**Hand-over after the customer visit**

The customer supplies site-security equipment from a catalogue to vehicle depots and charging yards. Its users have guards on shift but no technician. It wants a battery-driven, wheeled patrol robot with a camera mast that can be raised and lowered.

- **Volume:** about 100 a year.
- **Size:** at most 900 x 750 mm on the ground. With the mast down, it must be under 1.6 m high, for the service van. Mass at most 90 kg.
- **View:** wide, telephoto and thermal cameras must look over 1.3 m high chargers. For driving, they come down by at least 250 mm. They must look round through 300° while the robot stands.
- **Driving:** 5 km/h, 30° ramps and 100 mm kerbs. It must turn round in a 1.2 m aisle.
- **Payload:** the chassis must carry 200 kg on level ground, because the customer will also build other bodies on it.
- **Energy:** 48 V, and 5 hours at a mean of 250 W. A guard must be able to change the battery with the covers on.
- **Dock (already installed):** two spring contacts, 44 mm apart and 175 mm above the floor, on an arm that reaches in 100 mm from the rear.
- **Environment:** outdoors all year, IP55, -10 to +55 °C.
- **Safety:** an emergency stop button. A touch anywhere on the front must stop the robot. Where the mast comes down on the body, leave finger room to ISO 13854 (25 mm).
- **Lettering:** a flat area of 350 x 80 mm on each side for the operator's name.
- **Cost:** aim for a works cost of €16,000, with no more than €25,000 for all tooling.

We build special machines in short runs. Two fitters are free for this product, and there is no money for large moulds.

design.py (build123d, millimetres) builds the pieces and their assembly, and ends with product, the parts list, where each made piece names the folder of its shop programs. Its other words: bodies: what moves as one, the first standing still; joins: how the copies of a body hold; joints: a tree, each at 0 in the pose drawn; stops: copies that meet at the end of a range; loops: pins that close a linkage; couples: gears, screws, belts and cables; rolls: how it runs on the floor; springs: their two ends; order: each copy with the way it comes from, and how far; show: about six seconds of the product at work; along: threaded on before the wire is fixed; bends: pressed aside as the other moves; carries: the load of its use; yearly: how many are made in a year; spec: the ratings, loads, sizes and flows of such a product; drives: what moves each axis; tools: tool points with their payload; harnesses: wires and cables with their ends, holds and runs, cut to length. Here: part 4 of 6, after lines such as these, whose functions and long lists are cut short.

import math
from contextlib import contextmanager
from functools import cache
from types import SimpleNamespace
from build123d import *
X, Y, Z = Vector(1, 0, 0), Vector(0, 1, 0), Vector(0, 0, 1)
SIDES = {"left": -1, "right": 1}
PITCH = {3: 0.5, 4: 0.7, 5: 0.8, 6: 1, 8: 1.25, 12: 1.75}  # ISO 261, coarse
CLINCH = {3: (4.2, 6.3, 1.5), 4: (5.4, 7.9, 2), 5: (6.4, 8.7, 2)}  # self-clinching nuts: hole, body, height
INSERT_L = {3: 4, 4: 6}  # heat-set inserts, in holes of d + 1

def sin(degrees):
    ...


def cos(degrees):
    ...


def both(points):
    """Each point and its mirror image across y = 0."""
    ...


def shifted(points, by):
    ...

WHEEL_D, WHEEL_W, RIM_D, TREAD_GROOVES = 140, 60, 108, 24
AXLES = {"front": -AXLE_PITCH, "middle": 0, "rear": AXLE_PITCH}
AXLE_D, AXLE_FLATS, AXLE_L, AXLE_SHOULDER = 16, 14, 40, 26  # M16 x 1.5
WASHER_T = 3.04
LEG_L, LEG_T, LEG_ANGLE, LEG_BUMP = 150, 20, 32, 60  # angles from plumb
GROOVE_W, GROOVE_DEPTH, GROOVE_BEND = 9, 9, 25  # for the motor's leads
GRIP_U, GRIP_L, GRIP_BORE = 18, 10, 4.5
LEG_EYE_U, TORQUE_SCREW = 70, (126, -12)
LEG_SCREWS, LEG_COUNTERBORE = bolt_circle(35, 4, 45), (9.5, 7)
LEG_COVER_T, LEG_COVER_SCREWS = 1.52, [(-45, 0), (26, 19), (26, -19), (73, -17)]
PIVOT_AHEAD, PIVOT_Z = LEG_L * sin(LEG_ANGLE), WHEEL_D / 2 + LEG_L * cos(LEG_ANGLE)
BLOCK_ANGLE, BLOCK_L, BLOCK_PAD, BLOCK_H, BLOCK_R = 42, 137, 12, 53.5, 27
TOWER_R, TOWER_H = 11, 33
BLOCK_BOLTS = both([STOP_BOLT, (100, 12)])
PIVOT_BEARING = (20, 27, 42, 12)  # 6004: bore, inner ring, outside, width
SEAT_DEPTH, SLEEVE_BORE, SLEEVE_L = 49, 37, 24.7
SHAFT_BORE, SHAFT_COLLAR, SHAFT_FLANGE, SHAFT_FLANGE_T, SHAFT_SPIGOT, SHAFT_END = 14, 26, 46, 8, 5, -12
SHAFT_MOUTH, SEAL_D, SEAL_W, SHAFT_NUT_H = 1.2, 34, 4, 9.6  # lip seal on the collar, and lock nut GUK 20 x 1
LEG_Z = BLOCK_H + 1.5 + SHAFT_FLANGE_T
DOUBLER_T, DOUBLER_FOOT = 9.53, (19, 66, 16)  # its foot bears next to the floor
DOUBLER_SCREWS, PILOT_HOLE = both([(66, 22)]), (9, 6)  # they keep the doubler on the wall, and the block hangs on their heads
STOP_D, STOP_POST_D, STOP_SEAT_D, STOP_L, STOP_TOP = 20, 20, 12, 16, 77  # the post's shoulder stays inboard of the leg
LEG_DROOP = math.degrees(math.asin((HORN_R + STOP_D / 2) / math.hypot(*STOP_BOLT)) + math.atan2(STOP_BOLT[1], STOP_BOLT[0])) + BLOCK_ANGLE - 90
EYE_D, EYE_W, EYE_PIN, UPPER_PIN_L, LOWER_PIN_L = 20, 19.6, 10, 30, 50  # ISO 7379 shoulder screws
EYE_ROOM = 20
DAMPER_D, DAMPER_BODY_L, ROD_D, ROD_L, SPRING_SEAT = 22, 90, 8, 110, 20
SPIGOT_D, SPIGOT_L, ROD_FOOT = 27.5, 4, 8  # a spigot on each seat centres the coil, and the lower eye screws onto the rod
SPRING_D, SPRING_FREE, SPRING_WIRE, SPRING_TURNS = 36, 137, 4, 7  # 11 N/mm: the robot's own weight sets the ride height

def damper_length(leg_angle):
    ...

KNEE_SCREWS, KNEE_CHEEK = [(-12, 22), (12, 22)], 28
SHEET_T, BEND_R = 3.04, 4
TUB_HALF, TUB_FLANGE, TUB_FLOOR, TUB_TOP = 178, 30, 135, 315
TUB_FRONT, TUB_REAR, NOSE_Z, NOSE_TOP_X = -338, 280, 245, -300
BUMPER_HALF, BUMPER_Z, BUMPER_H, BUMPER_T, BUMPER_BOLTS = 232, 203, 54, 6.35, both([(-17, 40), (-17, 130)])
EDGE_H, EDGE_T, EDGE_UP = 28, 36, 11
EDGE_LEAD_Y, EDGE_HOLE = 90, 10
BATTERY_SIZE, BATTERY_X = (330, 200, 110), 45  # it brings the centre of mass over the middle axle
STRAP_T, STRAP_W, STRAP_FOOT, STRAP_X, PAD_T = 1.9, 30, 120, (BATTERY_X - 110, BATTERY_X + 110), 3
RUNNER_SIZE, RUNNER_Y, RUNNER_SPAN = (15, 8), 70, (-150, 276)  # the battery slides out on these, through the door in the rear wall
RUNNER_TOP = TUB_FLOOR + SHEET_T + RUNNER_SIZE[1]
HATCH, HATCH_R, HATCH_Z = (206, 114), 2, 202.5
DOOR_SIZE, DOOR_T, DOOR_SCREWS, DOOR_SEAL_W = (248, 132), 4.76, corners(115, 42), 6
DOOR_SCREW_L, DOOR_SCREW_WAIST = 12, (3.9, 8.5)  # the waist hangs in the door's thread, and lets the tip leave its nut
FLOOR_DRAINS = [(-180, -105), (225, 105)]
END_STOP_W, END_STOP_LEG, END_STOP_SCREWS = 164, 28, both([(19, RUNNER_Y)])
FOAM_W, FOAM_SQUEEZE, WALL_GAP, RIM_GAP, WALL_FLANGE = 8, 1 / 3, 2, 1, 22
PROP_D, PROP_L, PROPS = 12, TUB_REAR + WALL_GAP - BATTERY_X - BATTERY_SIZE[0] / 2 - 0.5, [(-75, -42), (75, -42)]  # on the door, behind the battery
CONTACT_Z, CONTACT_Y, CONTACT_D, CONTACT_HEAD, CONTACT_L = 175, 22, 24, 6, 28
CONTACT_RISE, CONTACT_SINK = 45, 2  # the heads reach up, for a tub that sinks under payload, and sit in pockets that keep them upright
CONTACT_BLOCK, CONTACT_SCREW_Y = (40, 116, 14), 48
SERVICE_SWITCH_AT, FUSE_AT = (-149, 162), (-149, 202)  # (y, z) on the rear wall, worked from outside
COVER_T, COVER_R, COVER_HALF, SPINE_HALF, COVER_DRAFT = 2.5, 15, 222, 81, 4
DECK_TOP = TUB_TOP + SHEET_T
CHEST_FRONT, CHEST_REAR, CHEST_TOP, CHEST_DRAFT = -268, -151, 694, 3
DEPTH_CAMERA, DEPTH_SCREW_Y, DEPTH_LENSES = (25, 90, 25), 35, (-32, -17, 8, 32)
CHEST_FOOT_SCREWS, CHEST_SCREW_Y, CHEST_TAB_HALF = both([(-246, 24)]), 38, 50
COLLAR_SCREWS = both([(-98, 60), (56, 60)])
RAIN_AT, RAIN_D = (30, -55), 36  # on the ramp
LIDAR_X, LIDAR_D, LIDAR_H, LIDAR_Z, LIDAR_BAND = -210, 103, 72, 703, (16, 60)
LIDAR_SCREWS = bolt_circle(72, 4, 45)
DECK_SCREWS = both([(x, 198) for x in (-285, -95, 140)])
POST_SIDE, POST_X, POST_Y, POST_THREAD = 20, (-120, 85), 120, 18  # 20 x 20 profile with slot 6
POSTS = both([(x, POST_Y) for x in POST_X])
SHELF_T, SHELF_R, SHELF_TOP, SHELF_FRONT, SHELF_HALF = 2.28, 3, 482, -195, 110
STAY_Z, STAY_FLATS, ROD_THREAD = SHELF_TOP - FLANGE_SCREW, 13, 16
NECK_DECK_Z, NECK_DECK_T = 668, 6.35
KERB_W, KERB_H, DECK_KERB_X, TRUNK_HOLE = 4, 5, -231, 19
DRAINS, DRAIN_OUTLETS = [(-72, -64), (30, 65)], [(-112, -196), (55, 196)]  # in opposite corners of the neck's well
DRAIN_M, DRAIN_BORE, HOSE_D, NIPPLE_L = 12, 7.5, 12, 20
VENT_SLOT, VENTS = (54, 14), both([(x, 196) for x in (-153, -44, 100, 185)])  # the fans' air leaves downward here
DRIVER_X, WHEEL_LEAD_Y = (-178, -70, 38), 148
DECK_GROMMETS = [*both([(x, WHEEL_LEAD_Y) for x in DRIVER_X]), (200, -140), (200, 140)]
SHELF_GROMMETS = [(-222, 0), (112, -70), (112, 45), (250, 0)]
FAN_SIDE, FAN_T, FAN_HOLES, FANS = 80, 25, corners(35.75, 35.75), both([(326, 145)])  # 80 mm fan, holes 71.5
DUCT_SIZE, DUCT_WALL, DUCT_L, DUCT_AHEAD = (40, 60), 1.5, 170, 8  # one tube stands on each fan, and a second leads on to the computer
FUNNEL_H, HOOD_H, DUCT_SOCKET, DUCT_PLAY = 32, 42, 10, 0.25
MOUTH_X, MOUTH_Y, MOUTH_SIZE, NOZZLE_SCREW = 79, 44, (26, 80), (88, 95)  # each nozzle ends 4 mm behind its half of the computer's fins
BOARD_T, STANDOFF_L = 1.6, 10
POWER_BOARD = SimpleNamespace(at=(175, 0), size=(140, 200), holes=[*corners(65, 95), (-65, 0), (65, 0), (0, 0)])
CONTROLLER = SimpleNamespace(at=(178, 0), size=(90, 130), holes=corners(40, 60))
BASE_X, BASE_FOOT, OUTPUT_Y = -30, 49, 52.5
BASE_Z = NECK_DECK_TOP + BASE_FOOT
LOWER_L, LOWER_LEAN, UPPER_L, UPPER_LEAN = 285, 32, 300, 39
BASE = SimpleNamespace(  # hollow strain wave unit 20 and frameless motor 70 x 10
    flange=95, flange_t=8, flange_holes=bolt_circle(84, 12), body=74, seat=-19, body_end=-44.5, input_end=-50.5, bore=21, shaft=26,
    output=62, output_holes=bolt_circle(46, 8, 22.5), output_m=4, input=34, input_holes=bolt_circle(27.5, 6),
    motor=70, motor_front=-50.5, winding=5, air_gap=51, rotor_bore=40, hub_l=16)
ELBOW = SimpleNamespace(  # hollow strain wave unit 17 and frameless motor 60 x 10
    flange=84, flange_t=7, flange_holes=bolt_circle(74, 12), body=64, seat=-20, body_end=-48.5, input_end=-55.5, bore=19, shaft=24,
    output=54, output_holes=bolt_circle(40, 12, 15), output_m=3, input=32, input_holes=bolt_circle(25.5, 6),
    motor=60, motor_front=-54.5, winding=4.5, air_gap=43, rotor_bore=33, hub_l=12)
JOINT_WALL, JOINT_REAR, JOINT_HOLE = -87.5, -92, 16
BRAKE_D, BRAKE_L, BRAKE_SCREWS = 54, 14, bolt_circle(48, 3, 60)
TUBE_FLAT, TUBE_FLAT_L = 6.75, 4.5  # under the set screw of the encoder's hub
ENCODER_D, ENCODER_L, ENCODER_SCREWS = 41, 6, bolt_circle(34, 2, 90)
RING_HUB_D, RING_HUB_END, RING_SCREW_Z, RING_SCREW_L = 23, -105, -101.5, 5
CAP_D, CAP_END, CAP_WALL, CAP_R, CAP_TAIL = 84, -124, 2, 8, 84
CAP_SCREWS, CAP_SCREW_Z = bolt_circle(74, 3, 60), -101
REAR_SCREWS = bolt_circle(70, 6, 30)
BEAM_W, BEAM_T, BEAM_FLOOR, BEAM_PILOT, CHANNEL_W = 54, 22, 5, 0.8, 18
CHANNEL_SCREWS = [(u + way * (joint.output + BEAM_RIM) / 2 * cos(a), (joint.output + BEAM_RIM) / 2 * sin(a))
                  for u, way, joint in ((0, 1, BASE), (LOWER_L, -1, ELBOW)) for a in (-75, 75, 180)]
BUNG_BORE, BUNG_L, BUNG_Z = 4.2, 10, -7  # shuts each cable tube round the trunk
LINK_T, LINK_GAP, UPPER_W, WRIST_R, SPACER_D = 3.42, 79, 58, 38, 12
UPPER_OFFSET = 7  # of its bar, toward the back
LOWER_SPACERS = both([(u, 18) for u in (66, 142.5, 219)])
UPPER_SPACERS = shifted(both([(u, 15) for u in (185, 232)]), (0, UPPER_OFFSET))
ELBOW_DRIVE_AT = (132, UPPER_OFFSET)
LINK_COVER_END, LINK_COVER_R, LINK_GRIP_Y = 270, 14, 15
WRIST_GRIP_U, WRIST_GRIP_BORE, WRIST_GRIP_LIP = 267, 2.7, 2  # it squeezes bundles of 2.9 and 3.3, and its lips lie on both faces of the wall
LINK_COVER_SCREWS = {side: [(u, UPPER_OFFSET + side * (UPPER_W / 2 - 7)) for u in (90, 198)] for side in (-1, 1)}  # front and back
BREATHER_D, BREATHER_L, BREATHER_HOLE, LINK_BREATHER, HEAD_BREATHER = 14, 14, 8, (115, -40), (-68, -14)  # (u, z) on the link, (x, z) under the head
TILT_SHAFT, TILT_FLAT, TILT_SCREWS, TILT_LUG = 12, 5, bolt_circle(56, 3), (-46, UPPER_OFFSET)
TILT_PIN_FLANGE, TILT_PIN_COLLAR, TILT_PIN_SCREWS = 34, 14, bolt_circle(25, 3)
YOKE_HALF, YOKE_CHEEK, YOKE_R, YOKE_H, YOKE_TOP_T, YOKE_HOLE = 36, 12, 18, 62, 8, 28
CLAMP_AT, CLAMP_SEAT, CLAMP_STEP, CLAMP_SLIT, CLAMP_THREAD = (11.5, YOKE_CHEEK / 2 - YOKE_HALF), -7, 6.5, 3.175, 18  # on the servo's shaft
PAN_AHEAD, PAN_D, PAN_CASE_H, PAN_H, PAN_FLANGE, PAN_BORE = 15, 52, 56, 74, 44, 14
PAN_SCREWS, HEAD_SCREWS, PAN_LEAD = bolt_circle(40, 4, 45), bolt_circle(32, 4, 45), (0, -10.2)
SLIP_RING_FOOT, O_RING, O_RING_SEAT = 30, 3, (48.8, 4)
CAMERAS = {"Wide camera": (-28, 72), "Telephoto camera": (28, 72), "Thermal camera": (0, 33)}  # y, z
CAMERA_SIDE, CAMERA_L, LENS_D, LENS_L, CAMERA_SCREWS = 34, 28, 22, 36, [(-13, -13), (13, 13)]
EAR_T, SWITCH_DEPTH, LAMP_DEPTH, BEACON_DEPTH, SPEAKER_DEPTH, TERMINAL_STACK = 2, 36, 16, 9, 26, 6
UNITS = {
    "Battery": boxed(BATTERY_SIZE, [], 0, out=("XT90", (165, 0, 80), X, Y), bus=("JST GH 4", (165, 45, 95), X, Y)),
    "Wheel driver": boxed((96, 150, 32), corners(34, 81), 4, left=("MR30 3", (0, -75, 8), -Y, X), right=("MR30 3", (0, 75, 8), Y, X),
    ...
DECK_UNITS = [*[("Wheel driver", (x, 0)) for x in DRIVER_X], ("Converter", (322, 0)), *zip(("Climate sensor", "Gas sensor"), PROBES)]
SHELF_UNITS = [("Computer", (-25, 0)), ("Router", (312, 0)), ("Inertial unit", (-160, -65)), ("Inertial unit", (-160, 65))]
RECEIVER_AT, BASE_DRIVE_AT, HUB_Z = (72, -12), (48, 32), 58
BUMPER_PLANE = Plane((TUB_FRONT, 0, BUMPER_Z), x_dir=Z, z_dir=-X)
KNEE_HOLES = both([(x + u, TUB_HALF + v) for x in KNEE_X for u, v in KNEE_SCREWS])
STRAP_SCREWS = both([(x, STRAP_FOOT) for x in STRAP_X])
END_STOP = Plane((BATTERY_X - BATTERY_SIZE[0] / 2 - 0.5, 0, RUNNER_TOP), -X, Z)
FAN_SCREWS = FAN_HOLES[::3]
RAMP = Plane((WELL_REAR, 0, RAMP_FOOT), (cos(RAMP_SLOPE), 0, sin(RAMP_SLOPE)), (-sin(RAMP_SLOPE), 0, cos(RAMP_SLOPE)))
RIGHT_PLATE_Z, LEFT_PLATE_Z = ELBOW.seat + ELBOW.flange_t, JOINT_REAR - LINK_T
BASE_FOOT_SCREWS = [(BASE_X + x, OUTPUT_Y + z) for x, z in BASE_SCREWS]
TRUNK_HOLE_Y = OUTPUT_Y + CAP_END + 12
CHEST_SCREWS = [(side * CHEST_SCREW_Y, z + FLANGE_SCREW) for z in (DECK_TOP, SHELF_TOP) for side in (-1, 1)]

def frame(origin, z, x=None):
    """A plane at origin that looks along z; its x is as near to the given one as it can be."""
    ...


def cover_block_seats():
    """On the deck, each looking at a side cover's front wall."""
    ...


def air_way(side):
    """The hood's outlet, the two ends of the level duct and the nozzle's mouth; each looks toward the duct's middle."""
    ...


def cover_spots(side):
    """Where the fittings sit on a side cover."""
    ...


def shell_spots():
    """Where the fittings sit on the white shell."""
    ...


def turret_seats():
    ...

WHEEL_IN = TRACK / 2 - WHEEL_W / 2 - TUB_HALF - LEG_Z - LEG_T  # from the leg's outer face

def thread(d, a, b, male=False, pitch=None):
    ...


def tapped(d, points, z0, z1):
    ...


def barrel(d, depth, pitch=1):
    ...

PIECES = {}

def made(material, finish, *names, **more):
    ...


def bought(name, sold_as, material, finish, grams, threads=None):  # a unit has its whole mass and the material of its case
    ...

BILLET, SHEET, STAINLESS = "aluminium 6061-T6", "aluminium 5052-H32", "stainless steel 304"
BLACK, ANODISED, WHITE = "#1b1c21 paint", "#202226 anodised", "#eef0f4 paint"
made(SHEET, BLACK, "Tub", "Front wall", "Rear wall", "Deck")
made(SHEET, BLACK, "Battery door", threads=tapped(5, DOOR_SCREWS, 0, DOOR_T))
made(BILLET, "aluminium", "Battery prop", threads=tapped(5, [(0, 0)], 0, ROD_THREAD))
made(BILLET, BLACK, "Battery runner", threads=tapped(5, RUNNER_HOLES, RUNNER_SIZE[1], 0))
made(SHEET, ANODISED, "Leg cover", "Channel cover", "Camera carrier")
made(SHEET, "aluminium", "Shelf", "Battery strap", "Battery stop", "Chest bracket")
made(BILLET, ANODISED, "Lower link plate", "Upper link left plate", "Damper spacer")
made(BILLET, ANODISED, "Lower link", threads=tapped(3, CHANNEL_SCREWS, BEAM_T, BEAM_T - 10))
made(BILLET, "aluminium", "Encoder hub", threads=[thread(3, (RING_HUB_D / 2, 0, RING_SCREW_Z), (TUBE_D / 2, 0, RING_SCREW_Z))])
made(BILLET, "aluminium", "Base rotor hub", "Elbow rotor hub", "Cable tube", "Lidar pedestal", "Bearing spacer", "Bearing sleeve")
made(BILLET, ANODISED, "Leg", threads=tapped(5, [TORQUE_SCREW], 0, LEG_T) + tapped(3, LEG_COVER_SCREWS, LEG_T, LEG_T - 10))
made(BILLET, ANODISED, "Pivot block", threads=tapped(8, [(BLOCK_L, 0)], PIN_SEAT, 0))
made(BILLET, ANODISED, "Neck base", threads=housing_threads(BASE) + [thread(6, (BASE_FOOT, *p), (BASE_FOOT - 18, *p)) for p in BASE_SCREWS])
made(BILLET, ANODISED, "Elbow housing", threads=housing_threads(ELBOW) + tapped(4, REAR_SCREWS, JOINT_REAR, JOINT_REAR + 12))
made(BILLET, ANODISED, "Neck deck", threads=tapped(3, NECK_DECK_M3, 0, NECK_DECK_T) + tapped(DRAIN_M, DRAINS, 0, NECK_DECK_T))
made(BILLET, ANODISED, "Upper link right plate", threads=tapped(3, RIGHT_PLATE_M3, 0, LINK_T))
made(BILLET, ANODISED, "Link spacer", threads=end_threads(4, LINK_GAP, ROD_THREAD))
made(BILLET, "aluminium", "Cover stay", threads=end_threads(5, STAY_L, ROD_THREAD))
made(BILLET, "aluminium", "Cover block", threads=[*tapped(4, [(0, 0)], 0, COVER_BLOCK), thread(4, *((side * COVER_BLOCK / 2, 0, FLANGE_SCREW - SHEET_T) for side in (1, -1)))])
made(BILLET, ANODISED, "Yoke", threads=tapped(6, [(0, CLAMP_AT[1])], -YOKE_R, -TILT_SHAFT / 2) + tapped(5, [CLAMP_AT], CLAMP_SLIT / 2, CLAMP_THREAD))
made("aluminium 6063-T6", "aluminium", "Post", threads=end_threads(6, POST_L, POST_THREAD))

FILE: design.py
made("alloy steel 42CrMo4", "zinc steel", "Pivot shaft",
     threads=[thread(PIVOT_BEARING[0], (0, 0, SHAFT_END), (0, 0, 2), True, 1), *tapped(5, LEG_SCREWS, LEG_Z, LEG_Z - SHAFT_FLANGE_T)])
made("alloy steel 42CrMo4", BLACK, "Stop post")
made("stainless steel 303", "stainless steel", "Tilt pin")
made(STAINLESS, "stainless steel", "Torque washer")
made("mild steel S235", "zinc steel", "Doubler", threads=tapped(8, BLOCK_BOLTS, 0, DOUBLER_T) + tapped(5, DOUBLER_SCREWS, 0, DOUBLER_T))
made("mild steel S235", BLACK, "Bumper")
made("spring steel", BLACK, "Suspension spring")
made("copper", "nickel", "Charging contact", threads=[thread(6, (0, 0, -CONTACT_SINK), (0, 0, -CONTACT_L), True)])
made("acetal (POM)", "black plastic", "Contact block")
made("ASA", "#26272c plastic", "Knee cap")
made("PA12", WHITE, "Speaker pod")
made("PA12", "white plastic", "Fan funnel", "Left air hood", "Right air hood", "Left air nozzle", "Right air nozzle", "Turret ledge", "Left seam flange", "Right seam flange")
made("aluminium 6063-T6", "aluminium", "Air duct")
made("ABS", BLACK, "Left cover", "Right cover", "Chest")
made("ABS", WHITE, "Rear shell")
made("acrylic", "white plastic", "Side sign", "Front sign")
made("PA12", BLACK, "Nose", "Collar", "Base cap", "Elbow cap", "Link front cover", "Link back cover")

made("PA12", "#262a35 paint", "Head shell", "Head lid")
made("FR4", "green", "Power board", "Controller board")

for piece, size in {"Washer M8": "ISO7089 M8", "Lock nut M8": "ISO7040 M8", "Lock nut M6": "ISO7040 M6", "Lock nut M3": "ISO10511 M3", "Nut M6": "ISO4032 M6",
                    "Axle nut, thread lock": "ISO4032 M16x1.5", "Board standoff": f"STANDOFF M3x{STANDOFF_L}", "Set screw, thread lock": "ISO4026 M6x12", "Tapping screw": "TAPPING 2.9x13",
                    **{f"Clinch nut M{m}": f"CLINCH M{m}" for m in CLINCH}, **{f"Insert M{m}": f"INSERT M{m}x{n}" for m, n in INSERT_L.items()},
                    "Pivot bearing inner ring": "BEARING 6004", "Pivot bearing outer ring": "BEARING 6004", "Head O-ring": f"ORING {PAN_FLANGE}x{O_RING}"}.items():
    PIECES[piece] = {"bought": size}

HUB_MOTOR = "brushless hub gear motor 48 V 200 W, planetary 5 to 1, 6 N m, 18 N m peak, with Hall encoder, spring brake 12 N m with release screw, sealed bearings and 140 mm tyre"
bought("Hub motor axle", HUB_MOTOR, "steel", "zinc steel", 1500, [thread(AXLE_D, (0, 0, 2 - LEG_T), (0, 0, -AXLE_L), True, 1.5)])
bought("Hub motor shell", HUB_MOTOR, "aluminium", BLACK, 1100)
bought("Tyre", HUB_MOTOR, "rubber EPDM", "black rubber", 400)
DAMPER = "sealed oil damper for a coil spring, 179 long, stroke 46, 800 N s/m, bushed eye 10, rod end M8"
bought("Damper body", DAMPER, "aluminium", ANODISED, 120)
bought("Damper rod", DAMPER, "stainless steel", "blackened steel", 50, [thread(ROD_D, (0, 0, SPRING_SEAT), (0, 0, ROD_FOOT), True)])
bought("Damper eye, thread lock", "screw-on damper eye M8 with spring seat 36 and spigot, bushed 10", "aluminium", ANODISED, 30, tapped(ROD_D, [(0, 0)], SPRING_SEAT, ROD_FOOT - 1))
bought("Front buffer", "hollow polyurethane spring 20 x 52, bore 7.75, 90 Shore A, 3000 N at 35%", "polyurethane rubber", "black rubber", 17)
bought("Bump buffer", "hollow polyurethane spring 20 x 45, bore 7.75, 80 Shore A, 1500 N at 35%", "polyurethane rubber", "black rubber", 14)
bought("Droop buffer", "polyurethane buffer ring 20 x 16, bore 12, 90 Shore A", "polyurethane rubber", "black rubber", 4)
for piece, size in (("Upper damper screw", UPPER_PIN_L), ("Lower damper screw", LOWER_PIN_L)):
    bought(piece, f"shoulder screw ISO 7379 10 x {size}, M8, 12.9, zinc flake", "alloy steel", "zinc steel", 15 + 0.6 * size, [thread(8, (0, 0, -size), (0, 0, -size - 13), True)])
bought("Shaft nut", "slotted lock nut with nylon ring GUK M20 x 1", "steel", "zinc steel", 24, [thread(PIVOT_BEARING[0], (0, 0, 0), (0, 0, SHAFT_NUT_H), pitch=1)])
bought("Pivot seal", "rotary shaft seal 26 x 34 x 4, nbr", "rubber NBR", "black rubber", 2.6)
bought("Panel nut", "ring nut M22 x 1", "PA6-GF30", "black plastic", 3, [thread(22, (0, 0, 0), (0, 0, 5), pitch=1)])
bought("Beacon nut", "panel nut M12 x 1", "brass", "nickel", 2, [thread(12, (0, 0, 0), (0, 0, 3), pitch=1)])
bought("Antenna nut", "SMA bulkhead nut 1/4-36", "brass", "nickel", 0.4, [thread(6.35, (0, 0, 0), (0, 0, 2), pitch=0.7)])
bought("Cable grip", "split rubber cable grip 9 x 9 x 10, bore 4.5", "rubber EPDM", "black rubber", 0.8)
bought("Wrist grip", "split rubber sealing grommet 9 x 9 x 10 with lips, wall 2, bore 2.7", "rubber EPDM", "black rubber", 1.2)
bought("Tie mount", "self-adhesive cable tie mount 13 x 13", "PA6", "black plastic", 0.4)
bought("Edge grommet", "rubber sealing bush, hole 10, bore 3", "rubber EPDM", "black rubber", 1)
for piece, size, grams in (("Battery pad", "30 x 4.5, with slip film", 1.5), ("Door seal", "6 x 3", 2), ("Wall seal", "8 x 3", 1.5), ("Head seal", "2.5 x 1.5", 0.5),
                           ("Left cover seal", "6 x 6", 4), ("Right cover seal", "6 x 6", 4), ("Well seal", "6 x 1.5", 1), ("Turret seal", "3, cut from sheet", 2),
                           ("Link front seal", "2 x 1.5", 0.4), ("Link back seal", "2 x 1.5", 0.4), ("Base cap seal", "2 x 1.5", 0.2), ("Elbow cap seal", "2 x 1.5", 0.2),
                           ("Channel seal", "3 x 1.5", 0.6), ("Nose seal", "2.5 x 1.5", 0.2), ("Lidar seal", "1.5, cut from sheet", 0.1)):
    bought(piece, "self-adhesive closed-cell foam strip " + size, "EPDM foam", "black rubber", grams)
bought("Shell seal", "self-adhesive foam lip profile 6 x 20", "EPDM foam", "black rubber", 13)
bought("Deck kerb", "self-adhesive rubber strip 4 x 5", "rubber EPDM", "black rubber", 10)
bought("Sign tape", "self-adhesive reclosable tape 25 x 380, 5.7 thick when closed", "polypropylene", "black plastic", 20)
bought("Drain valve", "rubber duckbill drain valve, hole 10", "rubber EPDM", "black rubber", 0.5)
bought("Breather", "membrane vent IP67, hole 8", "PA6-GF30", "black plastic", 2)
bought("Trunk grommet", "rubber cable sleeve 19 x 16 x 13", "rubber EPDM", "black rubber", 1.5)
bought("Drain nipple", "push-in fitting M12 for hose 12", "acetal (POM)", "black plastic", 7, barrel(DRAIN_M, 6, PITCH[DRAIN_M]))
bought("Vent mesh", "self-adhesive water-repellent vent mesh 62 x 22", "polyester fabric", "black plastic", 0.4)
bought("Deck grommet", "rubber grommet, hole 32, bore 26, panel 3", "rubber EPDM", "black rubber", 3.5)
bought("Shelf grommet", "rubber grommet, hole 32, bore 26, panel 2.3", "rubber EPDM", "black rubber", 3.5)
bought("Safety edge", "pressure-sensitive safety edge 28 x 36, overtravel 25, self-adhesive, with end resistor 8k2", "rubber EPDM", "black rubber", 170)
bought("Battery", "lithium battery 48 V 35 Ah with protection board (BMS), thermistor, RS-485 and handle", "ABS V0", "#23457a plastic", 13000)
bought("Fuse holder", "sealed panel fuse holder with screw cap, hole 22, with fuse 10 x 38, 30 A 125 V DC", "PA6-GF30", "black plastic", 45, barrel(22, SWITCH_DEPTH))
bought("Door spacer", "spacer ring 10 x 5.3 x 2", STAINLESS, "stainless steel", 0.9)
bought("Door screw, nylon patch", "captive screw M5 x 12, waisted to 3.9 over 8.5, button head with hexagon socket 3", STAINLESS, "stainless steel", 2.2,
       [thread(5, (0, 0, -DOOR_SCREW_WAIST[1]), (0, 0, -DOOR_SCREW_L), True)])
bought("Service switch", "battery isolator switch 60 V 50 A, panel hole 22", "PA6-GF30", "red plastic", 70, barrel(22, SWITCH_DEPTH))
bought("Wheel driver", "dual brushless servo driver 48 V 2 x 15 A, CAN, with supply current limit and brake outputs", "aluminium", ANODISED, 430)
bought("Converter", "DC-DC converter 48 V to 24 V 15 A, with remote on-off", "aluminium", "aluminium", 300)
bought("Computer", "embedded computer 24 V 120 W for air to 70 C, with graphics processor, 32 GB, 256 GB SSD, CAN and audio amplifier", "aluminium", "dark grey paint", 2800)
bought("Router", "4G router with Ethernet switch and 24 V PoE", "aluminium", "dark grey paint", 300)
bought("Inertial unit", "inertial measurement unit 5 V, RS-485", "aluminium", "#b5432a paint", 30)
bought("Climate sensor", "temperature and humidity sensor 5 V, RS-485, with duct probe 16 x 42 and flange gasket", "ABS", "white plastic", 28)
bought("Gas sensor", "smoke and gas sensor 5 V, RS-485, with duct probe 16 x 42 and flange gasket", "ABS", "white plastic", 38)
bought("Satellite receiver", "GPS and BeiDou receiver with patch antenna 5 V, RS-485", "ABS", "black plastic", 45)
bought("Rain sensor", "capacitive rain sensor 5 V, RS-485", "PC", "black plastic", 8)
bought("Servo drive", "miniature brushless servo drive 48 V 10 A, CAN, with brake output and SSI input", "aluminium", ANODISED, 70)
bought("Camera hub", "three-camera video encoder 24 V with Wi-Fi, Ethernet and two lamp outputs", "aluminium", "aluminium", 80)
bought("Fan", "fan 80 x 25, 24 V 4 W, IP55, with filter", "PBT-GF30", "black plastic", 85)
bought("Speaker", "waterproof speaker 66 mm, 8 ohm 10 W", "steel", "black plastic", 130)
bought("Microphone", "dual digital microphone with water-repellent mesh, USB", "ABS", "black plastic", 8)
bought("Ultrasonic sensor", "ultrasonic sensor 2 m, 70 deg, 5 V, RS-485, in a barbed rubber sleeve", "rubber EPDM", "#d5d8dc plastic", 14)
bought("Lamp", "LED lamp 24 V 5 W, panel hole 22", "aluminium", "white plastic", 45, barrel(22, LAMP_DEPTH))
bought("Light strip", "sealed LED strip 24 V 3 W, on self-adhesive foam tape", "PC", "white plastic", 22)
bought("Strobe", "flat blue LED strobe 24 V 2 W, self-adhesive", "PC", "#8478e0 plastic", 12)
bought("Beacon", "red LED beacon 24 V 1 W, panel hole 12", "PC", "#a8323a plastic", 20, barrel(12, BEACON_DEPTH))
bought("Antenna", "Wi-Fi whip antenna on an SMA bulkhead", "ASA", "white plastic", 25, barrel(6.35, BEACON_DEPTH, 0.7))
bought("Aerial", "4G whip antenna on an SMA bulkhead", "ASA", "dark grey plastic", 15, barrel(6.35, BEACON_DEPTH, 0.7))
bought("Emergency stop button", "sealed one-piece emergency stop button with leads, hole 22, twist release, 2 NC", "PA6-GF30", "red plastic", 55, barrel(22, SWITCH_DEPTH))
for piece in ("Power button", "Call button"):
    bought(piece, "sealed push button 22 mm, 1 NO", STAINLESS, "stainless steel", 35, barrel(22, SWITCH_DEPTH))
LIDAR = "16-beam time-of-flight lidar, 150 m, 24 V PoE"
bought("Lidar base", LIDAR, "aluminium", "dark grey paint", 330, tapped(5, LIDAR_SCREWS, 0, 12))
bought("Lidar window", LIDAR, "PC", "#2c2e31 plastic", 400)  # with the rotor behind it
bought("Lidar cap", LIDAR, "aluminium", "aluminium", 110)
bought("Obstacle lidar", "time-of-flight lidar, 12 m, 5 V, USB, sealed to IP65 up to its mounting face", "PC", "black plastic", 45)
bought("Depth camera", "stereo depth camera 1280 x 720, colour 1920 x 1080, USB", "aluminium", "dark grey paint", 75, tapped(3, both([(0, DEPTH_SCREW_Y)]), 0, 6))
for piece, kind in zip(CAMERAS, ("night camera 1080p, 150 deg", "telephoto camera 1080p, 16 mm", "radiometric thermal camera 384 x 288")):
    bought(piece, kind + ", 5 V", "aluminium", ANODISED, 95, tapped(3, CAMERA_SCREWS, 0, 8))
bought("Glass window", "coated glass window 34 x 2", "glass", "clear", 5)
bought("Nose window", "coated glass window 84 x 20 x 2, clear to infrared", "glass", "clear", 8)
bought("Glass dome", "coated glass dome window 34 x 10", "glass", "clear", 5)
bought("Germanium window", "coated germanium window 34 x 2", "glass", "dark grey paint", 10)
for label, joint, gear, motor, grams in (
        ("Base", BASE, "size 20, 100 to 1, 40 N m", "70 x 10, 48 V, 0.75 N m", (938, 276, 120, 89, 106, 72)),
        ("Elbow", ELBOW, "size 17, 100 to 1, 24 N m", "60 x 10, 48 V, 0.5 N m", (680, 200, 120, 68, 72, 54))):
    gear, motor = "sealed hollow strain wave reducer on crossed rollers, " + gear, f"frameless brushless motor {motor}, with Hall board"
    bought(label + " reducer housing", gear, "alloy steel", "blackened steel", grams[0])
    bought(label + " reducer output", gear, "bearing steel", "bright steel", grams[1], tapped(joint.output_m, joint.output_holes, 0, -2 * joint.output_m))
    bought(label + " reducer input", gear, "alloy steel", "bright steel", grams[2], tapped(3, joint.input_holes, joint.input_end, joint.input_end + 4.5))
    bought(label + " motor stator", motor, "laminated silicon steel", "steel", grams[3])
    bought(label + " motor windings", motor, "copper, potted", "copper", grams[4])
    bought(label + " motor rotor", motor, "steel ring with neodymium magnets", "nickel", grams[5])
BRAKE, ENCODER = "slim hollow spring-applied brake 0.6 N m, 48 V, 54 x 14", "magnetic encoder ring and reader, bore 17, pilot 28, absolute 18 bit"
bought("Brake body", BRAKE, "steel", "zinc steel", 150, tapped(3, BRAKE_SCREWS, JOINT_WALL, JOINT_WALL + 7))
bought("Brake disc", BRAKE, "steel hub with linings", "dark grey paint", 20)
bought("Encoder reader", ENCODER, "aluminium", "green", 12)
bought("Encoder ring", ENCODER, "stainless steel", "steel", 10)
bought("Set screw M3, thread lock", "set screw M3 x 5 with nylon tip", STAINLESS, "stainless steel", 0.2, barrel(3, RING_SCREW_L, PITCH[3]))
bought("Tube bush", "flanged polymer plain bearing 14 x 16 x 4", "PA6-GF30", "dark grey plastic", 0.5)
bought("Tube bung", "split rubber sealing insert 11.5 x 10, bore 4.2", "rubber EPDM", "black rubber", 1)
TILT_SERVO = "sealed worm gear bus servo 48 V, 240 to 1, 6 N m, self-locking, absolute encoder 12 bit, CAN"
bought("Tilt servo case", TILT_SERVO, "aluminium", BLACK, 520, tapped(4, TILT_SCREWS, 0, -8))
bought("Tilt servo shaft", TILT_SERVO, "stainless steel", "stainless steel", 110)
for piece, grams in (("Tilt bearing inner ring", 2), ("Tilt bearing outer ring", 4)):  # rain reaches both its faces
    bought(piece, "sealed ball bearing 6801-2RS, 12 x 21 x 5", "bearing steel", "bright steel", grams)
PAN_SERVO = "sealed hollow geared bus servo 48 V, 200 to 1, 2 N m, crossed roller bearing, absolute encoder 12 bit, CAN"
bought("Pan servo case", PAN_SERVO, "aluminium", ANODISED, 300, tapped(3, PAN_SCREWS, 0, 9))
bought("Pan servo flange", PAN_SERVO, "aluminium", ANODISED, 110, tapped(3, HEAD_SCREWS, PAN_H, PAN_H - 8))
SLIP_RING = "sealed capsule slip ring 14 x 44, 2 x 2 A and 100 Mbit Ethernet, with leads"
bought("Slip ring capsule", SLIP_RING, "aluminium", ANODISED, 10)
bought("Slip ring shaft", SLIP_RING, "aluminium", ANODISED, 8)


# ---- Where each copy goes, in the order of assembly ----

PLACES, BODIES, JOINS, BENCHES, TIES = {}, {"body": []}, [], [[]], {}
THREAD_LOCK, NYLON_PATCH = ", thread lock", ", nylon patch"  # the patch where a screw meets plastic
JOINTS, STOPS, LOOPS, SPRINGS, BENDS, DRIVES, COUPLES, WHEELS = [], [], [], [], [], [], [], []


def copy_of(piece, plane, body="body"):
    PLACES.setdefault(piece, []).append(plane)
    name = f"{piece}-{len(PLACES[piece])}"
    BODIES.setdefault(body, []).append(name)
    return name


def fit(names, way=None, travel=40, **more):
    BENCHES[-1].append({"put": list(names), **({"from": list(way), "travel": travel} if way is not None else {}), **more})
    return names


def put(piece, plane, way=None, travel=40, body="body", join=None, **more):
    name, = fit([copy_of(piece, plane, body)], way, travel, **more)
    if join:
        JOINS.append([name, *join])
    return name


def put_all(piece, planes, travel=20, body="body", join=None):
    """Copies that each come in along their own z."""
    ways = {}
    for plane in planes:
        ways.setdefault(tuple(round(c, 6) for c in plane.z_dir), []).append(copy_of(piece, plane, body))
    names = [name for way, some in ways.items() for name in fit(some, way, travel)]
    JOINS.extend([name, *join] for name in names if join)
    return names


@contextmanager
def bench(name, way=None, travel=100, **more):
    """What is fitted inside is built aside, and then put in as one."""
    BENCHES.append([])
    yield
    steps = BENCHES.pop()
    BENCHES[-1].append({"group": name, "steps": steps})
    fit(["@" + name], way, travel, **more)


def on(plane, x=0, y=0, z=0, flip=False):
    return Plane(plane.from_local_coords((x, y, z)), plane.x_dir, -plane.z_dir if flip else plane.z_dir)


def pattern(plane, points, z=0, flip=False):
    return [on(plane, *p, z, flip) for p in points]


def screws(head, m, length, planes, body="body", lock=THREAD_LOCK, travel=0):
    piece = f"{head} screw M{m}x{length}{lock}"
    standard, material, finish = ("ISO4762", "alloy steel 12.9", "zinc steel") if head == "Cap" else ("ISO7380", STAINLESS, "stainless steel")  # the zinc on 12.9 is flake
    PIECES[piece] = {"bought": f"{standard} M{m}x{length}", "material": material, "finish": finish}
    return put_all(piece, planes, travel or length + 2, body)


def clinch(m, planes, sheet, body="body"):
    put_all(f"Clinch nut M{m}", planes, 5, body, (sheet, "press"))


def inserts(m, planes, plastic, body="body"):
    put_all(f"Insert M{m}", planes, 8, body, (plastic, "press"))


def through_panel(piece, nut, plane, t, depth, body="body"):
    put_all(piece, [plane], depth + 5, body)
    put_all(nut, [on(plane, z=-t, flip=True)], depth, body)


def mount(name, plane, body="body", length=8):
    unit = UNITS[name]
    put_all(name, [plane], 30, body)
    screws("Button", unit.m, length, pattern(plane, unit.feet, EAR_T), body, NYLON_PATCH if PIECES[name]["material"] == "ABS" else THREAD_LOCK)


def tie_mounts(piece, body="body", travel=20, **planes):
    """Stuck on the piece; a bundle runs over each along its plane's x."""
    TIES.update(zip(planes, put_all("Tie mount", planes.values(), travel, body, (piece, "glue"))))


def hinge(name, parent, child, at, axis, span=None, **more):
    JOINTS.append({"name": name, "type": "hinge", "on": parent, "moves": child, "at": list(at), "axis": list(axis), **({"range": list(span)} if span else {}), **more})


RUNNERS, FLOOR, DECK, SHELF, NECK_DECK = (Plane.XY.offset(z) for z in (RUNNER_TOP, TUB_FLOOR + SHEET_T, DECK_TOP, SHELF_TOP, NECK_DECK_Z))
DOOR = frame((TUB_REAR + WALL_GAP, 0, HATCH_Z), X, Y)
CONTACTS = frame((TUB_REAR + WALL_GAP + DOOR_T, 0, CONTACT_Z), X, Z)
BASE_JOINT = frame((BASE_X, OUTPUT_Y, BASE_Z), Y, -Z)
LOWER = frame(BASE_JOINT.origin, Y, (sin(LOWER_LEAN), 0, cos(LOWER_LEAN)))
UPPER = frame(on(LOWER, LOWER_L).origin, Y, (-sin(UPPER_LEAN), 0, cos(UPPER_LEAN)))
WRIST = Plane(on(UPPER, UPPER_L, 0, -OUTPUT_Y).origin, X, Z)
PAN = on(WRIST, -PAN_AHEAD, 0, YOKE_H)
HEAD = on(PAN, z=PAN_H)
CHEST_SEATS = [frame((CHEST_FRONT, *p), -X) for p in CHEST_SCREWS]


def fit_tub():
    put("Tub", Plane.XY)
    put("Front wall", Plane.XY, -X, 60, join=("Tub-1", "weld"))  # TIG
    put("Rear wall", on(Plane.XY, TUB_REAR), X, join=("Tub-1", "weld"))
    put_all("Battery runner", pattern(FLOOR, both([(0, RUNNER_Y)])), 200, join=("Tub-1", "weld"))
    clinch(5, pattern(Plane.XY, DECK_SCREWS, TUB_TOP - SHEET_T, True) + pattern(FLOOR, STRAP_SCREWS, -SHEET_T, True), "Tub-1")
    clinch(5, pattern(DOOR, DOOR_SCREWS, -WALL_GAP - SHEET_T, True), "Rear wall-1")
    put_all("Drain valve", pattern(FLOOR, FLOOR_DRAINS, -SHEET_T, True), join=("Tub-1", "glue"))
    put("Bumper", BUMPER_PLANE, -X)
    screws("Button", 6, 20, pattern(BUMPER_PLANE, BUMPER_BOLTS, BUMPER_T), lock="")
    put_all("Lock nut M6", pattern(BUMPER_PLANE, BUMPER_BOLTS, -SHEET_T, True))
    put_all("Edge grommet", [on(BUMPER_PLANE, EDGE_UP, EDGE_LEAD_Y, -SHEET_T, True)], join=("Front wall-1", "glue"))  # bedded in sealant, as are contact block, pivot blocks, neck base and pedestal
    put("Safety edge", on(BUMPER_PLANE, EDGE_UP, 0, BUMPER_T), -X, join=("Bumper-1", "glue"))  # the last guard: lidars and ultrasonic sensors slow the robot to a creep first
    for piece, at in (("Service switch", SERVICE_SWITCH_AT), ("Fuse holder", FUSE_AT)):
        through_panel(piece, "Panel nut", frame((TUB_REAR, *at), X), SHEET_T, SWITCH_DEPTH)
    tie_mounts("Tub-1", travel=200, **{f"edge{k}": on(FLOOR, x, 150) for k, x in enumerate((-260, -110, 20, 140))})
    tie_mounts("Rear wall-1", **{name: frame((TUB_REAR - SHEET_T, y, z), -X, along) for name, y, z, along in (("battery", -70, 280, Y), ("dock", 138, 205, Z), ("battery bus", 115, 280, Y))})


def fit_leg(name, axle_x, side):
    out, leg, wheel, damper, rod = side * Y, name + " leg", name + " wheel", name + " damper", name + " damper rod"
    block = frame((axle_x - PIVOT_AHEAD, side * TUB_HALF, PIVOT_Z), out, (cos(BLOCK_ANGLE), 0, sin(BLOCK_ANGLE)))
    shaft = frame(block.origin, out, (sin(LEG_ANGLE), 0, -cos(LEG_ANGLE)))
    arm = on(shaft, z=LEG_Z)
    hub = on(arm, LEG_L, 0, LEG_T)

    def bearing(z):
        inner, outer = fit([copy_of("Pivot bearing inner ring", on(block, z=z), leg), copy_of("Pivot bearing outer ring", on(block, z=z))], -out, 60)
        JOINS.append([outer, housing, "press"])

    put("Doubler", on(block, z=-SHEET_T - DOUBLER_T * (side > 0), flip=side < 0), path=[list(-20 * out), [math.copysign(55, -axle_x), 0, 0], [0, 0, 200]])
    screws("Cap", 5, 12, pattern(block, DOUBLER_SCREWS))
    with bench(leg, out):
        housing = put("Pivot block", block)
        put("Pivot seal", on(block, z=BLOCK_H - SEAL_W), out, 10, join=(housing, "press"))  # the room behind it is packed with grease
        sleeve_z = SEAT_DEPTH - PIVOT_BEARING[3] - SLEEVE_L
        bearing(sleeve_z + SLEEVE_L)
        put("Pivot shaft", shaft, out, 70, leg)
        put("Bearing sleeve", on(block, z=sleeve_z), -out, 60)
        put("Bearing spacer", on(block, z=sleeve_z), -out, 60, leg)
        bearing(sleeve_z - PIVOT_BEARING[3])
        put_all("Shaft nut", [on(block, z=sleeve_z - PIVOT_BEARING[3], flip=True)], 15, leg)
        lever = put("Leg", arm, out, 20, leg)
        screws("Cap", 5, 20, pattern(arm, LEG_SCREWS, LEG_T - LEG_COUNTERBORE[1]), leg)
        motor = fit([copy_of("Hub motor axle", hub, leg), copy_of("Hub motor shell", hub, wheel), copy_of("Tyre", hub, wheel)], out)
        put("Torque washer", on(arm, LEG_L, 0, -WASHER_T), -out, 20, leg)
        screws("Button", 5, 12, [on(arm, *TORQUE_SCREW, -WASHER_T, True)], leg)
        put_all("Axle nut, thread lock", [on(arm, LEG_L, 0, -WASHER_T, True)], 20, leg)
        put("Cable grip", on(arm, GRIP_U, 0, LEG_T - GROOVE_DEPTH / 2), out, 15, leg, (lever, "glue"))  # in sealant, which shuts the groove
        put("Leg cover", on(arm, z=LEG_T), -arm.x_dir, 80, leg)
        screws("Button", 3, 8, pattern(arm, LEG_COVER_SCREWS, LEG_T + LEG_COVER_T), leg)
    stop, *bolts = sorted(pattern(block, BLOCK_BOLTS, BLOCK_PAD), key=lambda plane: plane.origin.X)
    screws("Cap", 8, 25, bolts)
    put("Stop post", stop, out, 80)
    droop_buffer = put("Droop buffer", on(stop, z=STOP_TOP - BLOCK_PAD - STOP_L), out)
    put("Washer M8", on(stop, z=STOP_TOP - BLOCK_PAD), out)
    screws("Cap", 8, 90, [on(stop, z=STOP_TOP - BLOCK_PAD + 1.6)])

    eye_z = TOWER_H + EYE_ROOM / 2
    top, low = on(block, BLOCK_L, 0, eye_z).origin, on(shaft, LEG_EYE_U, 0, eye_z).origin
    upper, lower = frame(top, low - top, Y), frame(low, top - low, Y)
    with bench(damper, upper.z_dir.cross(Y), 50):
        cylinder, piston = fit([copy_of("Damper body", upper, damper), copy_of("Damper rod", lower, rod)])
        bump_buffer = put("Front buffer" if axle_x < 0 else "Bump buffer", on(lower, z=SPRING_SEAT), upper.z_dir, ROD_L, rod, (piston, "press"))
        spring = put("Suspension spring", on(upper, z=SPRING_SEAT), upper.z_dir, SPRING_FREE + SPRING_SEAT)
        put("Damper eye, thread lock", lower, upper.z_dir, SPRING_SEAT, rod)
    put("Upper damper screw", on(block, BLOCK_L, 0, TOWER_H + EYE_ROOM), out, 50)
    put("Damper spacer", on(arm, LEG_EYE_U, flip=True), -Z, 30, leg)
    put("Lower damper screw", on(arm, LEG_EYE_U, 0, LEG_T), out, 70, leg)
    put("Washer M8", on(arm, LEG_EYE_U, 0, LEG_T - LOWER_PIN_L, True), -out, 15, leg)
    put("Lock nut M8", on(arm, LEG_EYE_U, 0, LEG_T - LOWER_PIN_L - 1.6, True), -out, 13, leg)

    swing = (LEG_DROOP - LEG_ANGLE, LEG_BUMP - LEG_ANGLE)
    hinge(leg, "body", leg, on(block, z=BLOCK_H / 2).origin, -Y, swing, holds_by="load")  # the ground lifts it against its spring
    hinge(wheel, leg, wheel, on(hub, z=WHEEL_IN + WHEEL_W / 2).origin, -Y)
    hinge(damper, "body", damper, top, Y)
    JOINTS.append({"name": rod, "type": "slide", "on": damper, "moves": rod, "at": list(on(upper, z=DAMPER_BODY_L - 5).origin), "axis": list(upper.z_dir),
                   "range": [damper_length(angle) - damper_length(LEG_ANGLE) for angle in (LEG_BUMP, LEG_DROOP)]})
    LOOPS.append({"between": [rod, leg], "at": list(low), "axis": list(Y)})
    SPRINGS.append({"copy": spring, "from": [damper, list(on(upper, z=SPRING_SEAT).origin)], "to": [rod, list(on(lower, z=SPRING_SEAT).origin)]})
    STOPS.extend([{"joint": leg, "at": swing[0], "between": [lever, droop_buffer]}, {"joint": leg, "at": swing[1], "between": [piston, cylinder]}])
    BENDS.append([bump_buffer, cylinder])  # it is squeezed along its length
    DRIVES.append({"joint": wheel, "by": motor[:2], "rated": 6, "peak": 18, "speed": 1365, "brake": True})  # 6 km/h
    WHEELS.append([wheel, motor[2]])

    knee = frame((top.X, side * TUB_HALF, TUB_TOP - SHEET_T), Z, side * X)
    with bench(name + " knee cap", out):
        inserts(4, pattern(knee, KNEE_SCREWS), put("Knee cap", knee))


def fit_sheet(piece, plane, t, units, board, grommets):
    """A tray with the nuts, stand-offs and grommets that are pressed into it."""
    sheet = put(piece, Plane.XY)
    for name, at in units:
        clinch(UNITS[name].m, pattern(on(plane, *at), UNITS[name].feet, -t, True), sheet)
    put_all("Board standoff", pattern(on(plane, *board.at), board.holes, -t), join=(sheet, "press"))
    put_all(piece + " grommet", pattern(plane, grommets))
    return sheet


def fit_electronics(piece, plane, t, units, board):
    put(piece, on(plane, *board.at, STANDOFF_L - t), Z)
    screws("Button", 3, 8, pattern(on(plane, *board.at), board.holes, STANDOFF_L - t + BOARD_T))
    for name, at in units:
        mount(name, on(plane, *at))


def fit_battery():
    """It slides in under the straps; for a change, only the door comes off, with the props that hold the battery."""
    for x, place in zip(STRAP_X, ("front", "rear")):
        with bench(place + " strap", Z, 200):
            strap = put("Battery strap", on(FLOOR, x))
            put_all("Battery pad", [on(RUNNERS, x, 0, BATTERY_SIZE[2] + PAD_T, True)], 130, join=(strap, "glue"))
    screws("Button", 5, 8, pattern(FLOOR, STRAP_SCREWS, STRAP_T))
    put("Battery", on(RUNNERS, BATTERY_X), X, 420)
    put_all("Battery stop", [END_STOP], 180)
    screws("Button", 5, 10, pattern(END_STOP, END_STOP_SCREWS, SHEET_T))
    with bench("battery door", X, 90):
        door = put("Battery door", DOOR)
        put_all("Battery prop", pattern(DOOR, PROPS, 0, True))  # bedded in sealant
        screws("Button", 5, 16, pattern(DOOR, PROPS, DOOR_T), lock=NYLON_PATCH)
        clinch(5, pattern(CONTACTS, both([(0, CONTACT_SCREW_Y)]), -DOOR_T, True), door)
        put_all("Door seal", [on(DOOR, flip=True)], join=(door, "glue"))
        put_all("Door spacer", pattern(DOOR, DOOR_SCREWS, 0, True), join=(door, "glue"))  # they set the seal's squeeze
        put("Contact block", CONTACTS, X)
        screws("Button", 5, 25, pattern(CONTACTS, both([(0, CONTACT_SCREW_Y)]), CONTACT_BLOCK[2]), lock=NYLON_PATCH)
        put_all("Charging contact", pattern(CONTACTS, both([(0, CONTACT_Y)]), CONTACT_BLOCK[2]), CONTACT_L + 5)
        for z in (0, -TERMINAL_STACK):
            put_all("Nut M6", pattern(CONTACTS, both([(0, CONTACT_Y)]), z, True), 25)
    put_all("Door screw, nylon patch", pattern(DOOR, DOOR_SCREWS, DOOR_T), DOOR_SCREW_L + 2)  # from then on they stay in the door

def fit_frame():
    rear = shell_spots().screws
    with bench("deck", Z):
        deck = fit_sheet("Deck", DECK, SHEET_T, DECK_UNITS, POWER_BOARD, DECK_GROMMETS)
        clinch(4, pattern(DECK, CHEST_FOOT_SCREWS + [p for fan in FANS for p in shifted(FAN_SCREWS, fan)], -SHEET_T, True), deck)
        clinch(4, [on(plane, z=-COVER_T - SHEET_T, flip=True) for plane in cover_spots(-1).screws + cover_spots(1).screws + rear[:2]], deck)
        tie_mounts(deck, **{f"{axle} {hand}": frame((x, side * 116, DECK_TOP), Z, Y) for axle, x in zip(AXLES, DRIVER_X) for hand, side in SIDES.items()},
                   **{f"{load} {hand}": frame((x, side * y, DECK_TOP), Z, Y) for load, x, y in (("fan", 272, 75), ("air", 256, 95)) for hand, side in SIDES.items()})
        put_all("Wall seal", [on(DECK, x, 0, -SHEET_T, True) for x in (NOSE_TOP_X + WALL_FLANGE / 2, TUB_REAR - SHEET_T / 2)], join=(deck, "glue"))
        put_all("Deck kerb", [on(DECK, DECK_KERB_X)], join=(deck, "glue"))
        put_all("Vent mesh", pattern(DECK, VENTS), join=(deck, "glue"))
        put_all("Post", pattern(DECK, POSTS))
        screws("Cap", 6, 16, pattern(DECK, POSTS, -SHEET_T, True))
        put_all("Cover block", cover_block_seats())
        screws("Button", 4, 10, [on(seat, z=-SHEET_T, flip=True) for seat in cover_block_seats()])
    screws("Button", 5, 12, pattern(DECK, DECK_SCREWS))
    screws("Button", 4, 12, pattern(DECK, KNEE_HOLES), lock=NYLON_PATCH)
    with bench("chest bracket", Z):
        clinch(4, [on(plane, z=-COVER_T - SHELF_T, flip=True) for plane in CHEST_SEATS[:2]], put("Chest bracket", Plane.XY))
    screws("Button", 4, 8, pattern(DECK, CHEST_FOOT_SCREWS, SHELF_T))
    fit_electronics("Power board", DECK, SHEET_T, DECK_UNITS, POWER_BOARD)
    for k in (1, 2):
        tie_mounts(f"Wheel driver-{k + 1}", **{f"drives{k}": on(DECK, DRIVER_X[k] - 28, -10, UNITS["Wheel driver"].size[2])})
    for fan in pattern(DECK, FANS):
        put("Fan", fan, Z)  # draws air in from under the white shell
        funnel = put("Fan funnel", on(fan, z=FAN_T), Z)
        screws("Button", 4, 35, pattern(fan, FAN_SCREWS, FAN_T + CAP_WALL), lock=NYLON_PATCH)
        put("Air duct", on(fan, -DUCT_AHEAD, 0, FAN_T + FUNNEL_H), Z, join=(funnel, "glue"))
    stays = [frame((x, side * (SHELF_HALF + POST_SIDE), STAY_Z), side * Y) for x in POST_X for side in (-1, 1)]
    put_all("Cover stay", stays)  # drawn tight by their flats once the shelf hangs on the screws
    screws("Cap", 5, 35, [on(plane, z=-POST_SIDE - SHELF_T, flip=True) for plane in stays])
    with bench("shelf", Z, 230):
        shelf = fit_sheet("Shelf", SHELF, SHELF_T, SHELF_UNITS, CONTROLLER, SHELF_GROMMETS)
        clinch(4, [on(plane, z=-COVER_T - SHELF_T, flip=True) for plane in rear[2:] + CHEST_SEATS[2:]], shelf)
        clinch(4, pattern(SHELF, both([NOZZLE_SCREW]), -SHELF_T, True), shelf)
        tie_mounts(shelf, inertial0=on(SHELF, 62, -98), inertial1=on(SHELF, -70, -98), inertial2=frame((-160, 0, SHELF_TOP), Z, Y))
    fit_electronics("Controller board", SHELF, SHELF_T, SHELF_UNITS, CONTROLLER)
    for hand, side in SIDES.items():
        start = air_way(side)[1]
        with bench(hand + " air way", Z, 200):
            duct = put("Air duct", start)
            put(hand.title() + " air hood", Plane.XY, -start.z_dir, 20, join=(duct, "glue"))
            put(hand.title() + " air nozzle", Plane.XY, start.z_dir, 20, join=(duct, "glue"))
    screws("Button", 4, 10, pattern(SHELF, both([NOZZLE_SCREW]), 4), lock=NYLON_PATCH)


def fit_joint(label, joint, housing, plane, body):
    """Brake, motor and reducer in a housing on this body; the output belongs to the lower link."""
    rotor, output = label.lower() + " rotor", Plane(plane.origin, LOWER.x_dir, Y)
    housing = put(housing, plane, body=body)
    put("Tube bush", on(plane, z=JOINT_WALL), Y, 80, body, (housing, "press"))
    fit([copy_of("Brake body", plane, body), copy_of("Brake disc", plane, rotor)], Y, 80)
    screws("Button", 3, 10, pattern(plane, BRAKE_SCREWS, JOINT_REAR, True), body)
    stator, _ = fit([copy_of(label + " motor stator", plane, body), copy_of(label + " motor windings", plane, body)], Y, 60)
    JOINS.append([stator, housing, "glue"])
    with bench(label.lower() + " reducer", Y):
        case, _, shaft = fit([copy_of(label + " reducer housing", plane, body), copy_of(label + " reducer output", output, "lower link"),
                              copy_of(label + " reducer input", plane, rotor)])
        with bench(rotor, -Y, 30):
            hub = put(label + " rotor hub", plane, body=rotor)
            put(label + " motor rotor", plane, Y, 30, rotor, (hub, "glue"))
        screws("Cap", 3, joint.hub_l + 4, pattern(plane, joint.input_holes, joint.input_end - joint.hub_l, True), rotor)


def fit_encoder(label, plane, tube, body):
    """The ring comes off with its hub, so the link can be drawn out of the joint."""
    link, seat = "lower link", Plane(plane.origin, LOWER.x_dir, Y)
    with bench(label + " encoder hub", -Y, 20):
        hub = put("Encoder hub", seat, body=link)
        put("Encoder ring", seat, Y, 10, link, (hub, "glue"))
    put_all("Set screw M3, thread lock", [frame(on(seat, TUBE_FLAT + RING_SCREW_L, 0, RING_SCREW_Z).origin, seat.x_dir)], 6, link)  # 0.1 N m; its soft tip spares the tube's thin wall
    put("Encoder reader", plane, -Y, 20, body)
    screws("Button", 3, 10, pattern(plane, ENCODER_SCREWS, JOINT_REAR - ENCODER_L, True), body)


def fit_link_cover(name, side):
    link, at = "upper link", LINK_COVER_SCREWS[side]
    with bench(f"link {name} cover", side * UPPER.y_dir, 40):
        cover = put(f"Link {name} cover", UPPER, body=link)
        inserts(3, pattern(UPPER, at, RIGHT_PLATE_Z) + pattern(UPPER, at, JOINT_REAR, True), cover, link)
        put(f"Link {name} seal", UPPER, -side * UPPER.y_dir, 40, link, (cover, "glue"))
        if side < 0:
            u, z = LINK_BREATHER
            put_all("Breather", [frame(on(UPPER, u, UPPER_OFFSET - UPPER_W / 2, z).origin, -UPPER.y_dir)], body=link, join=(cover, "glue"))
    screws("Button", 3, 8, pattern(UPPER, at, RIGHT_PLATE_Z + LINK_T) + pattern(UPPER, at, LEFT_PLATE_Z, True), link, NYLON_PATCH)
    return cover


def fit_upper_link():
    link, wrist = "upper link", on(UPPER, UPPER_L)
    fit_joint("Elbow", ELBOW, "Elbow housing", UPPER, link)
    put("Upper link right plate", on(UPPER, z=RIGHT_PLATE_Z), Y, 30, link)
    screws("Cap", 3, 20, pattern(UPPER, ELBOW.flange_holes, RIGHT_PLATE_Z + LINK_T), link)
    mount("Servo drive", on(UPPER, *ELBOW_DRIVE_AT, RIGHT_PLATE_Z, True), link, 6)
    put_all("Link spacer", pattern(UPPER, UPPER_SPACERS, RIGHT_PLATE_Z, True), 20, link)
    screws("Button", 4, 12, pattern(UPPER, UPPER_SPACERS, RIGHT_PLATE_Z + LINK_T), link)
    pin = put("Tilt pin", on(wrist, z=RIGHT_PLATE_Z + LINK_T), Y, 20, link)
    screws("Button", 3, 8, pattern(wrist, TILT_PIN_SCREWS, RIGHT_PLATE_Z + LINK_T + 4), link)
    with bench("yoke", -Y, 30):
        yoke = put("Yoke", WRIST, body="yoke")
        tie_mounts(yoke, "yoke", **{"yoke " + hand: frame(WRIST.origin + Vector(-14, side * (YOKE_HALF - YOKE_CHEEK), 36), -side * Y, Z) for hand, side in SIDES.items()})
        seat = frame(WRIST.origin + YOKE_HALF * Y, -Y)
        inner, outer = fit([copy_of("Tilt bearing inner ring", seat, link), copy_of("Tilt bearing outer ring", seat, "yoke")], Y, 20)
        JOINS.extend([[outer, yoke, "press"], [inner, pin, "glue"]])  # retaining compound
        pan_servo = fit([copy_of("Pan servo case", PAN, "yoke"), copy_of("Pan servo flange", PAN, "head")], Z)
        screws("Cap", 3, 16, pattern(PAN, PAN_SCREWS, -YOKE_TOP_T, True), "yoke")
        slip_ring = fit([copy_of("Slip ring shaft", PAN, "yoke"), copy_of("Slip ring capsule", PAN, "head")], Z, 50)
        JOINS.extend([part, seat, "glue"] for part, seat in zip(slip_ring, pan_servo))  # in sealant, which shuts the bore
    with bench("left plate", -Y, 40):
        servo = on(wrist, z=LEFT_PLATE_Z)
        plate = put("Upper link left plate", on(UPPER, z=LEFT_PLATE_Z), body=link)
        tie_mounts(plate, link, elbow=on(UPPER, 100, UPPER_OFFSET, JOINT_REAR), wrist=on(UPPER, 208, UPPER_OFFSET, JOINT_REAR))
        fit([copy_of("Tilt servo case", servo, link), copy_of("Tilt servo shaft", frame(servo.origin, Y, -Z), "yoke")], -Y)
        screws("Button", 4, 10, pattern(servo, TILT_SCREWS, LINK_T), link)
    screws("Button", 4, 12, pattern(UPPER, REAR_SCREWS + UPPER_SPACERS, LEFT_PLATE_Z, True), link)
    put_all("Set screw, thread lock", [on(WRIST, 0, CLAMP_AT[1], -TILT_FLAT - 12, True)], 15, "yoke")
    screws("Cap", 5, 20, [on(WRIST, *CLAMP_AT, CLAMP_SEAT, True)], "yoke")
    JOINS.append(["Yoke-1", "Tilt servo shaft-1", "clamp"])
    cover = fit_link_cover("front", -1)
    for side in SIDES.values():
        put("Wrist grip", on(UPPER, WRIST_GRIP_U, UPPER_OFFSET, side * LINK_GRIP_Y - OUTPUT_Y), UPPER.y_dir, 40, link, (cover, "glue"))  # the wires lie in sealant, and the braid begins outside


def fit_neck():
    link = "lower link"
    fit_joint("Base", BASE, "Neck base", BASE_JOINT, "body")
    screws("Cap", 3, 16, pattern(BASE_JOINT, BASE.flange_holes, BASE.seat + BASE.flange_t))
    with bench(link, Y, 110):
        beam = put("Lower link", LOWER, body=link)
        tubes = put_all("Cable tube", [LOWER, on(LOWER, LOWER_L)], 130, link, (beam, "press"))
        tie_mounts(beam, link, low=on(LOWER, 72, 0, BEAM_FLOOR), high=on(LOWER, LOWER_L - 72, 0, BEAM_FLOOR))
    screws("Cap", 4, 12, pattern(LOWER, BASE.output_holes, BEAM_FLOOR), link)
    with bench("upper link", -Y, 110):
        fit_upper_link()
    screws("Cap", 3, 10, pattern(on(LOWER, LOWER_L), ELBOW.output_holes, BEAM_FLOOR), link)
    fit_encoder("base", BASE_JOINT, tubes[0], "body")
    fit_encoder("elbow", UPPER, tubes[1], "upper link")
    with bench("lower link plate", -Y):
        put("Lower link plate", on(LOWER, z=-LINK_GAP - LINK_T), body=link)
        put_all("Link spacer", pattern(LOWER, LOWER_SPACERS, -LINK_GAP), 20, link)
        screws("Button", 4, 12, pattern(LOWER, LOWER_SPACERS, -LINK_GAP - LINK_T, True), link)
    for tube, u in zip(tubes, (0, LOWER_L)):
        put("Tube bung", on(LOWER, u, 0, BUNG_Z), Y, 40, link, (tube, "glue"))  # sealant fills its slit and the gaps between the wires
    put("Channel seal", on(LOWER, z=BEAM_T - RIM_GAP), Y, 20, link, (beam, "glue"))
    put("Channel cover", on(LOWER, z=BEAM_T), Y, 20, link)
    screws("Button", 3, 8, pattern(LOWER, CHANNEL_SCREWS, BEAM_T + LEG_COVER_T), link)
    screws("Button", 4, 35, pattern(LOWER, LOWER_SPACERS, BEAM_T + LEG_COVER_T), link)
    for cap, plane, body in (("Base cap", BASE_JOINT, "body"), ("Elbow cap", UPPER, "upper link")):
        with bench(cap.lower(), -Y, 30):
            shell = put(cap, plane, body=body)
            put(cap + " seal", plane, plane.x_dir + Y, 60, body, (shell, "glue"))
        screws("Button", 3, 16, pattern(plane, CAP_SCREWS, CAP_SCREW_Z, True), body, lock=NYLON_PATCH)
    fit_link_cover("back", 1)


def fit_mast():
    with bench("mast", Z):
        tie_mounts(put("Neck deck", NECK_DECK), trunk=on(NECK_DECK, 12, TRUNK_HOLE_Y, 0, True), lidar0=on(NECK_DECK, -140, 0, 0, True), lidar1=on(NECK_DECK, 80, 85, 0, True))
        put_all("Well seal", [on(NECK_DECK, z=NECK_DECK_T)], join=("Neck deck-1", "glue"))  # the well is a closed sump: what its drains don't take runs off outside
        put_all("Trunk grommet", [on(NECK_DECK, BASE_X, TRUNK_HOLE_Y)], join=("Neck deck-1", "glue"))
        put_all("Drain nipple", pattern(NECK_DECK, DRAINS, 0, True))
        mount("Satellite receiver", on(NECK_DECK, *RECEIVER_AT, NECK_DECK_T))
        mount("Servo drive", on(NECK_DECK, *BASE_DRIVE_AT, 0, True))
        with bench("collar", Z, 60):
            collar = put("Collar", Plane.XY)
            inserts(4, pattern(NECK_DECK, COLLAR_SCREWS, NECK_DECK_T, True), collar)
            inserts(4, [on(seat, z=-COVER_T) for seat in cover_spots(-1).roof + cover_spots(1).roof + shell_spots().roof], collar)
            put_all("Rain sensor", [on(RAMP, *RAIN_AT)], join=(collar, "glue"))
        screws("Button", 4, 12, pattern(NECK_DECK, COLLAR_SCREWS, 0, True), lock=NYLON_PATCH)
        with bench("turret ledge", Z, 40):
            ledge = put("Turret ledge", Plane.XY, join=("Neck deck-1", "glue"))  # in sealant, also against the collar
            inserts(4, [on(seat, z=-COVER_T) for seat in turret_seats()], ledge)
        put("Turret seal", Plane.XY, Z, join=(ledge, "glue"))
        with bench("neck", Z):
            fit_neck()
        screws("Cap", 6, 20, pattern(NECK_DECK, BASE_FOOT_SCREWS, 0, True))
        put("Lidar pedestal", on(NECK_DECK, LIDAR_X, 0, NECK_DECK_T), Z)
        fit([copy_of("Lidar " + part, on(Plane.XY, LIDAR_X, 0, LIDAR_Z)) for part in ("base", "window", "cap")], Z)
        screws("Cap", 5, 45, pattern(on(NECK_DECK, LIDAR_X), LIDAR_SCREWS, 0, True))
    screws("Button", 6, 20, pattern(NECK_DECK, POSTS, NECK_DECK_T))
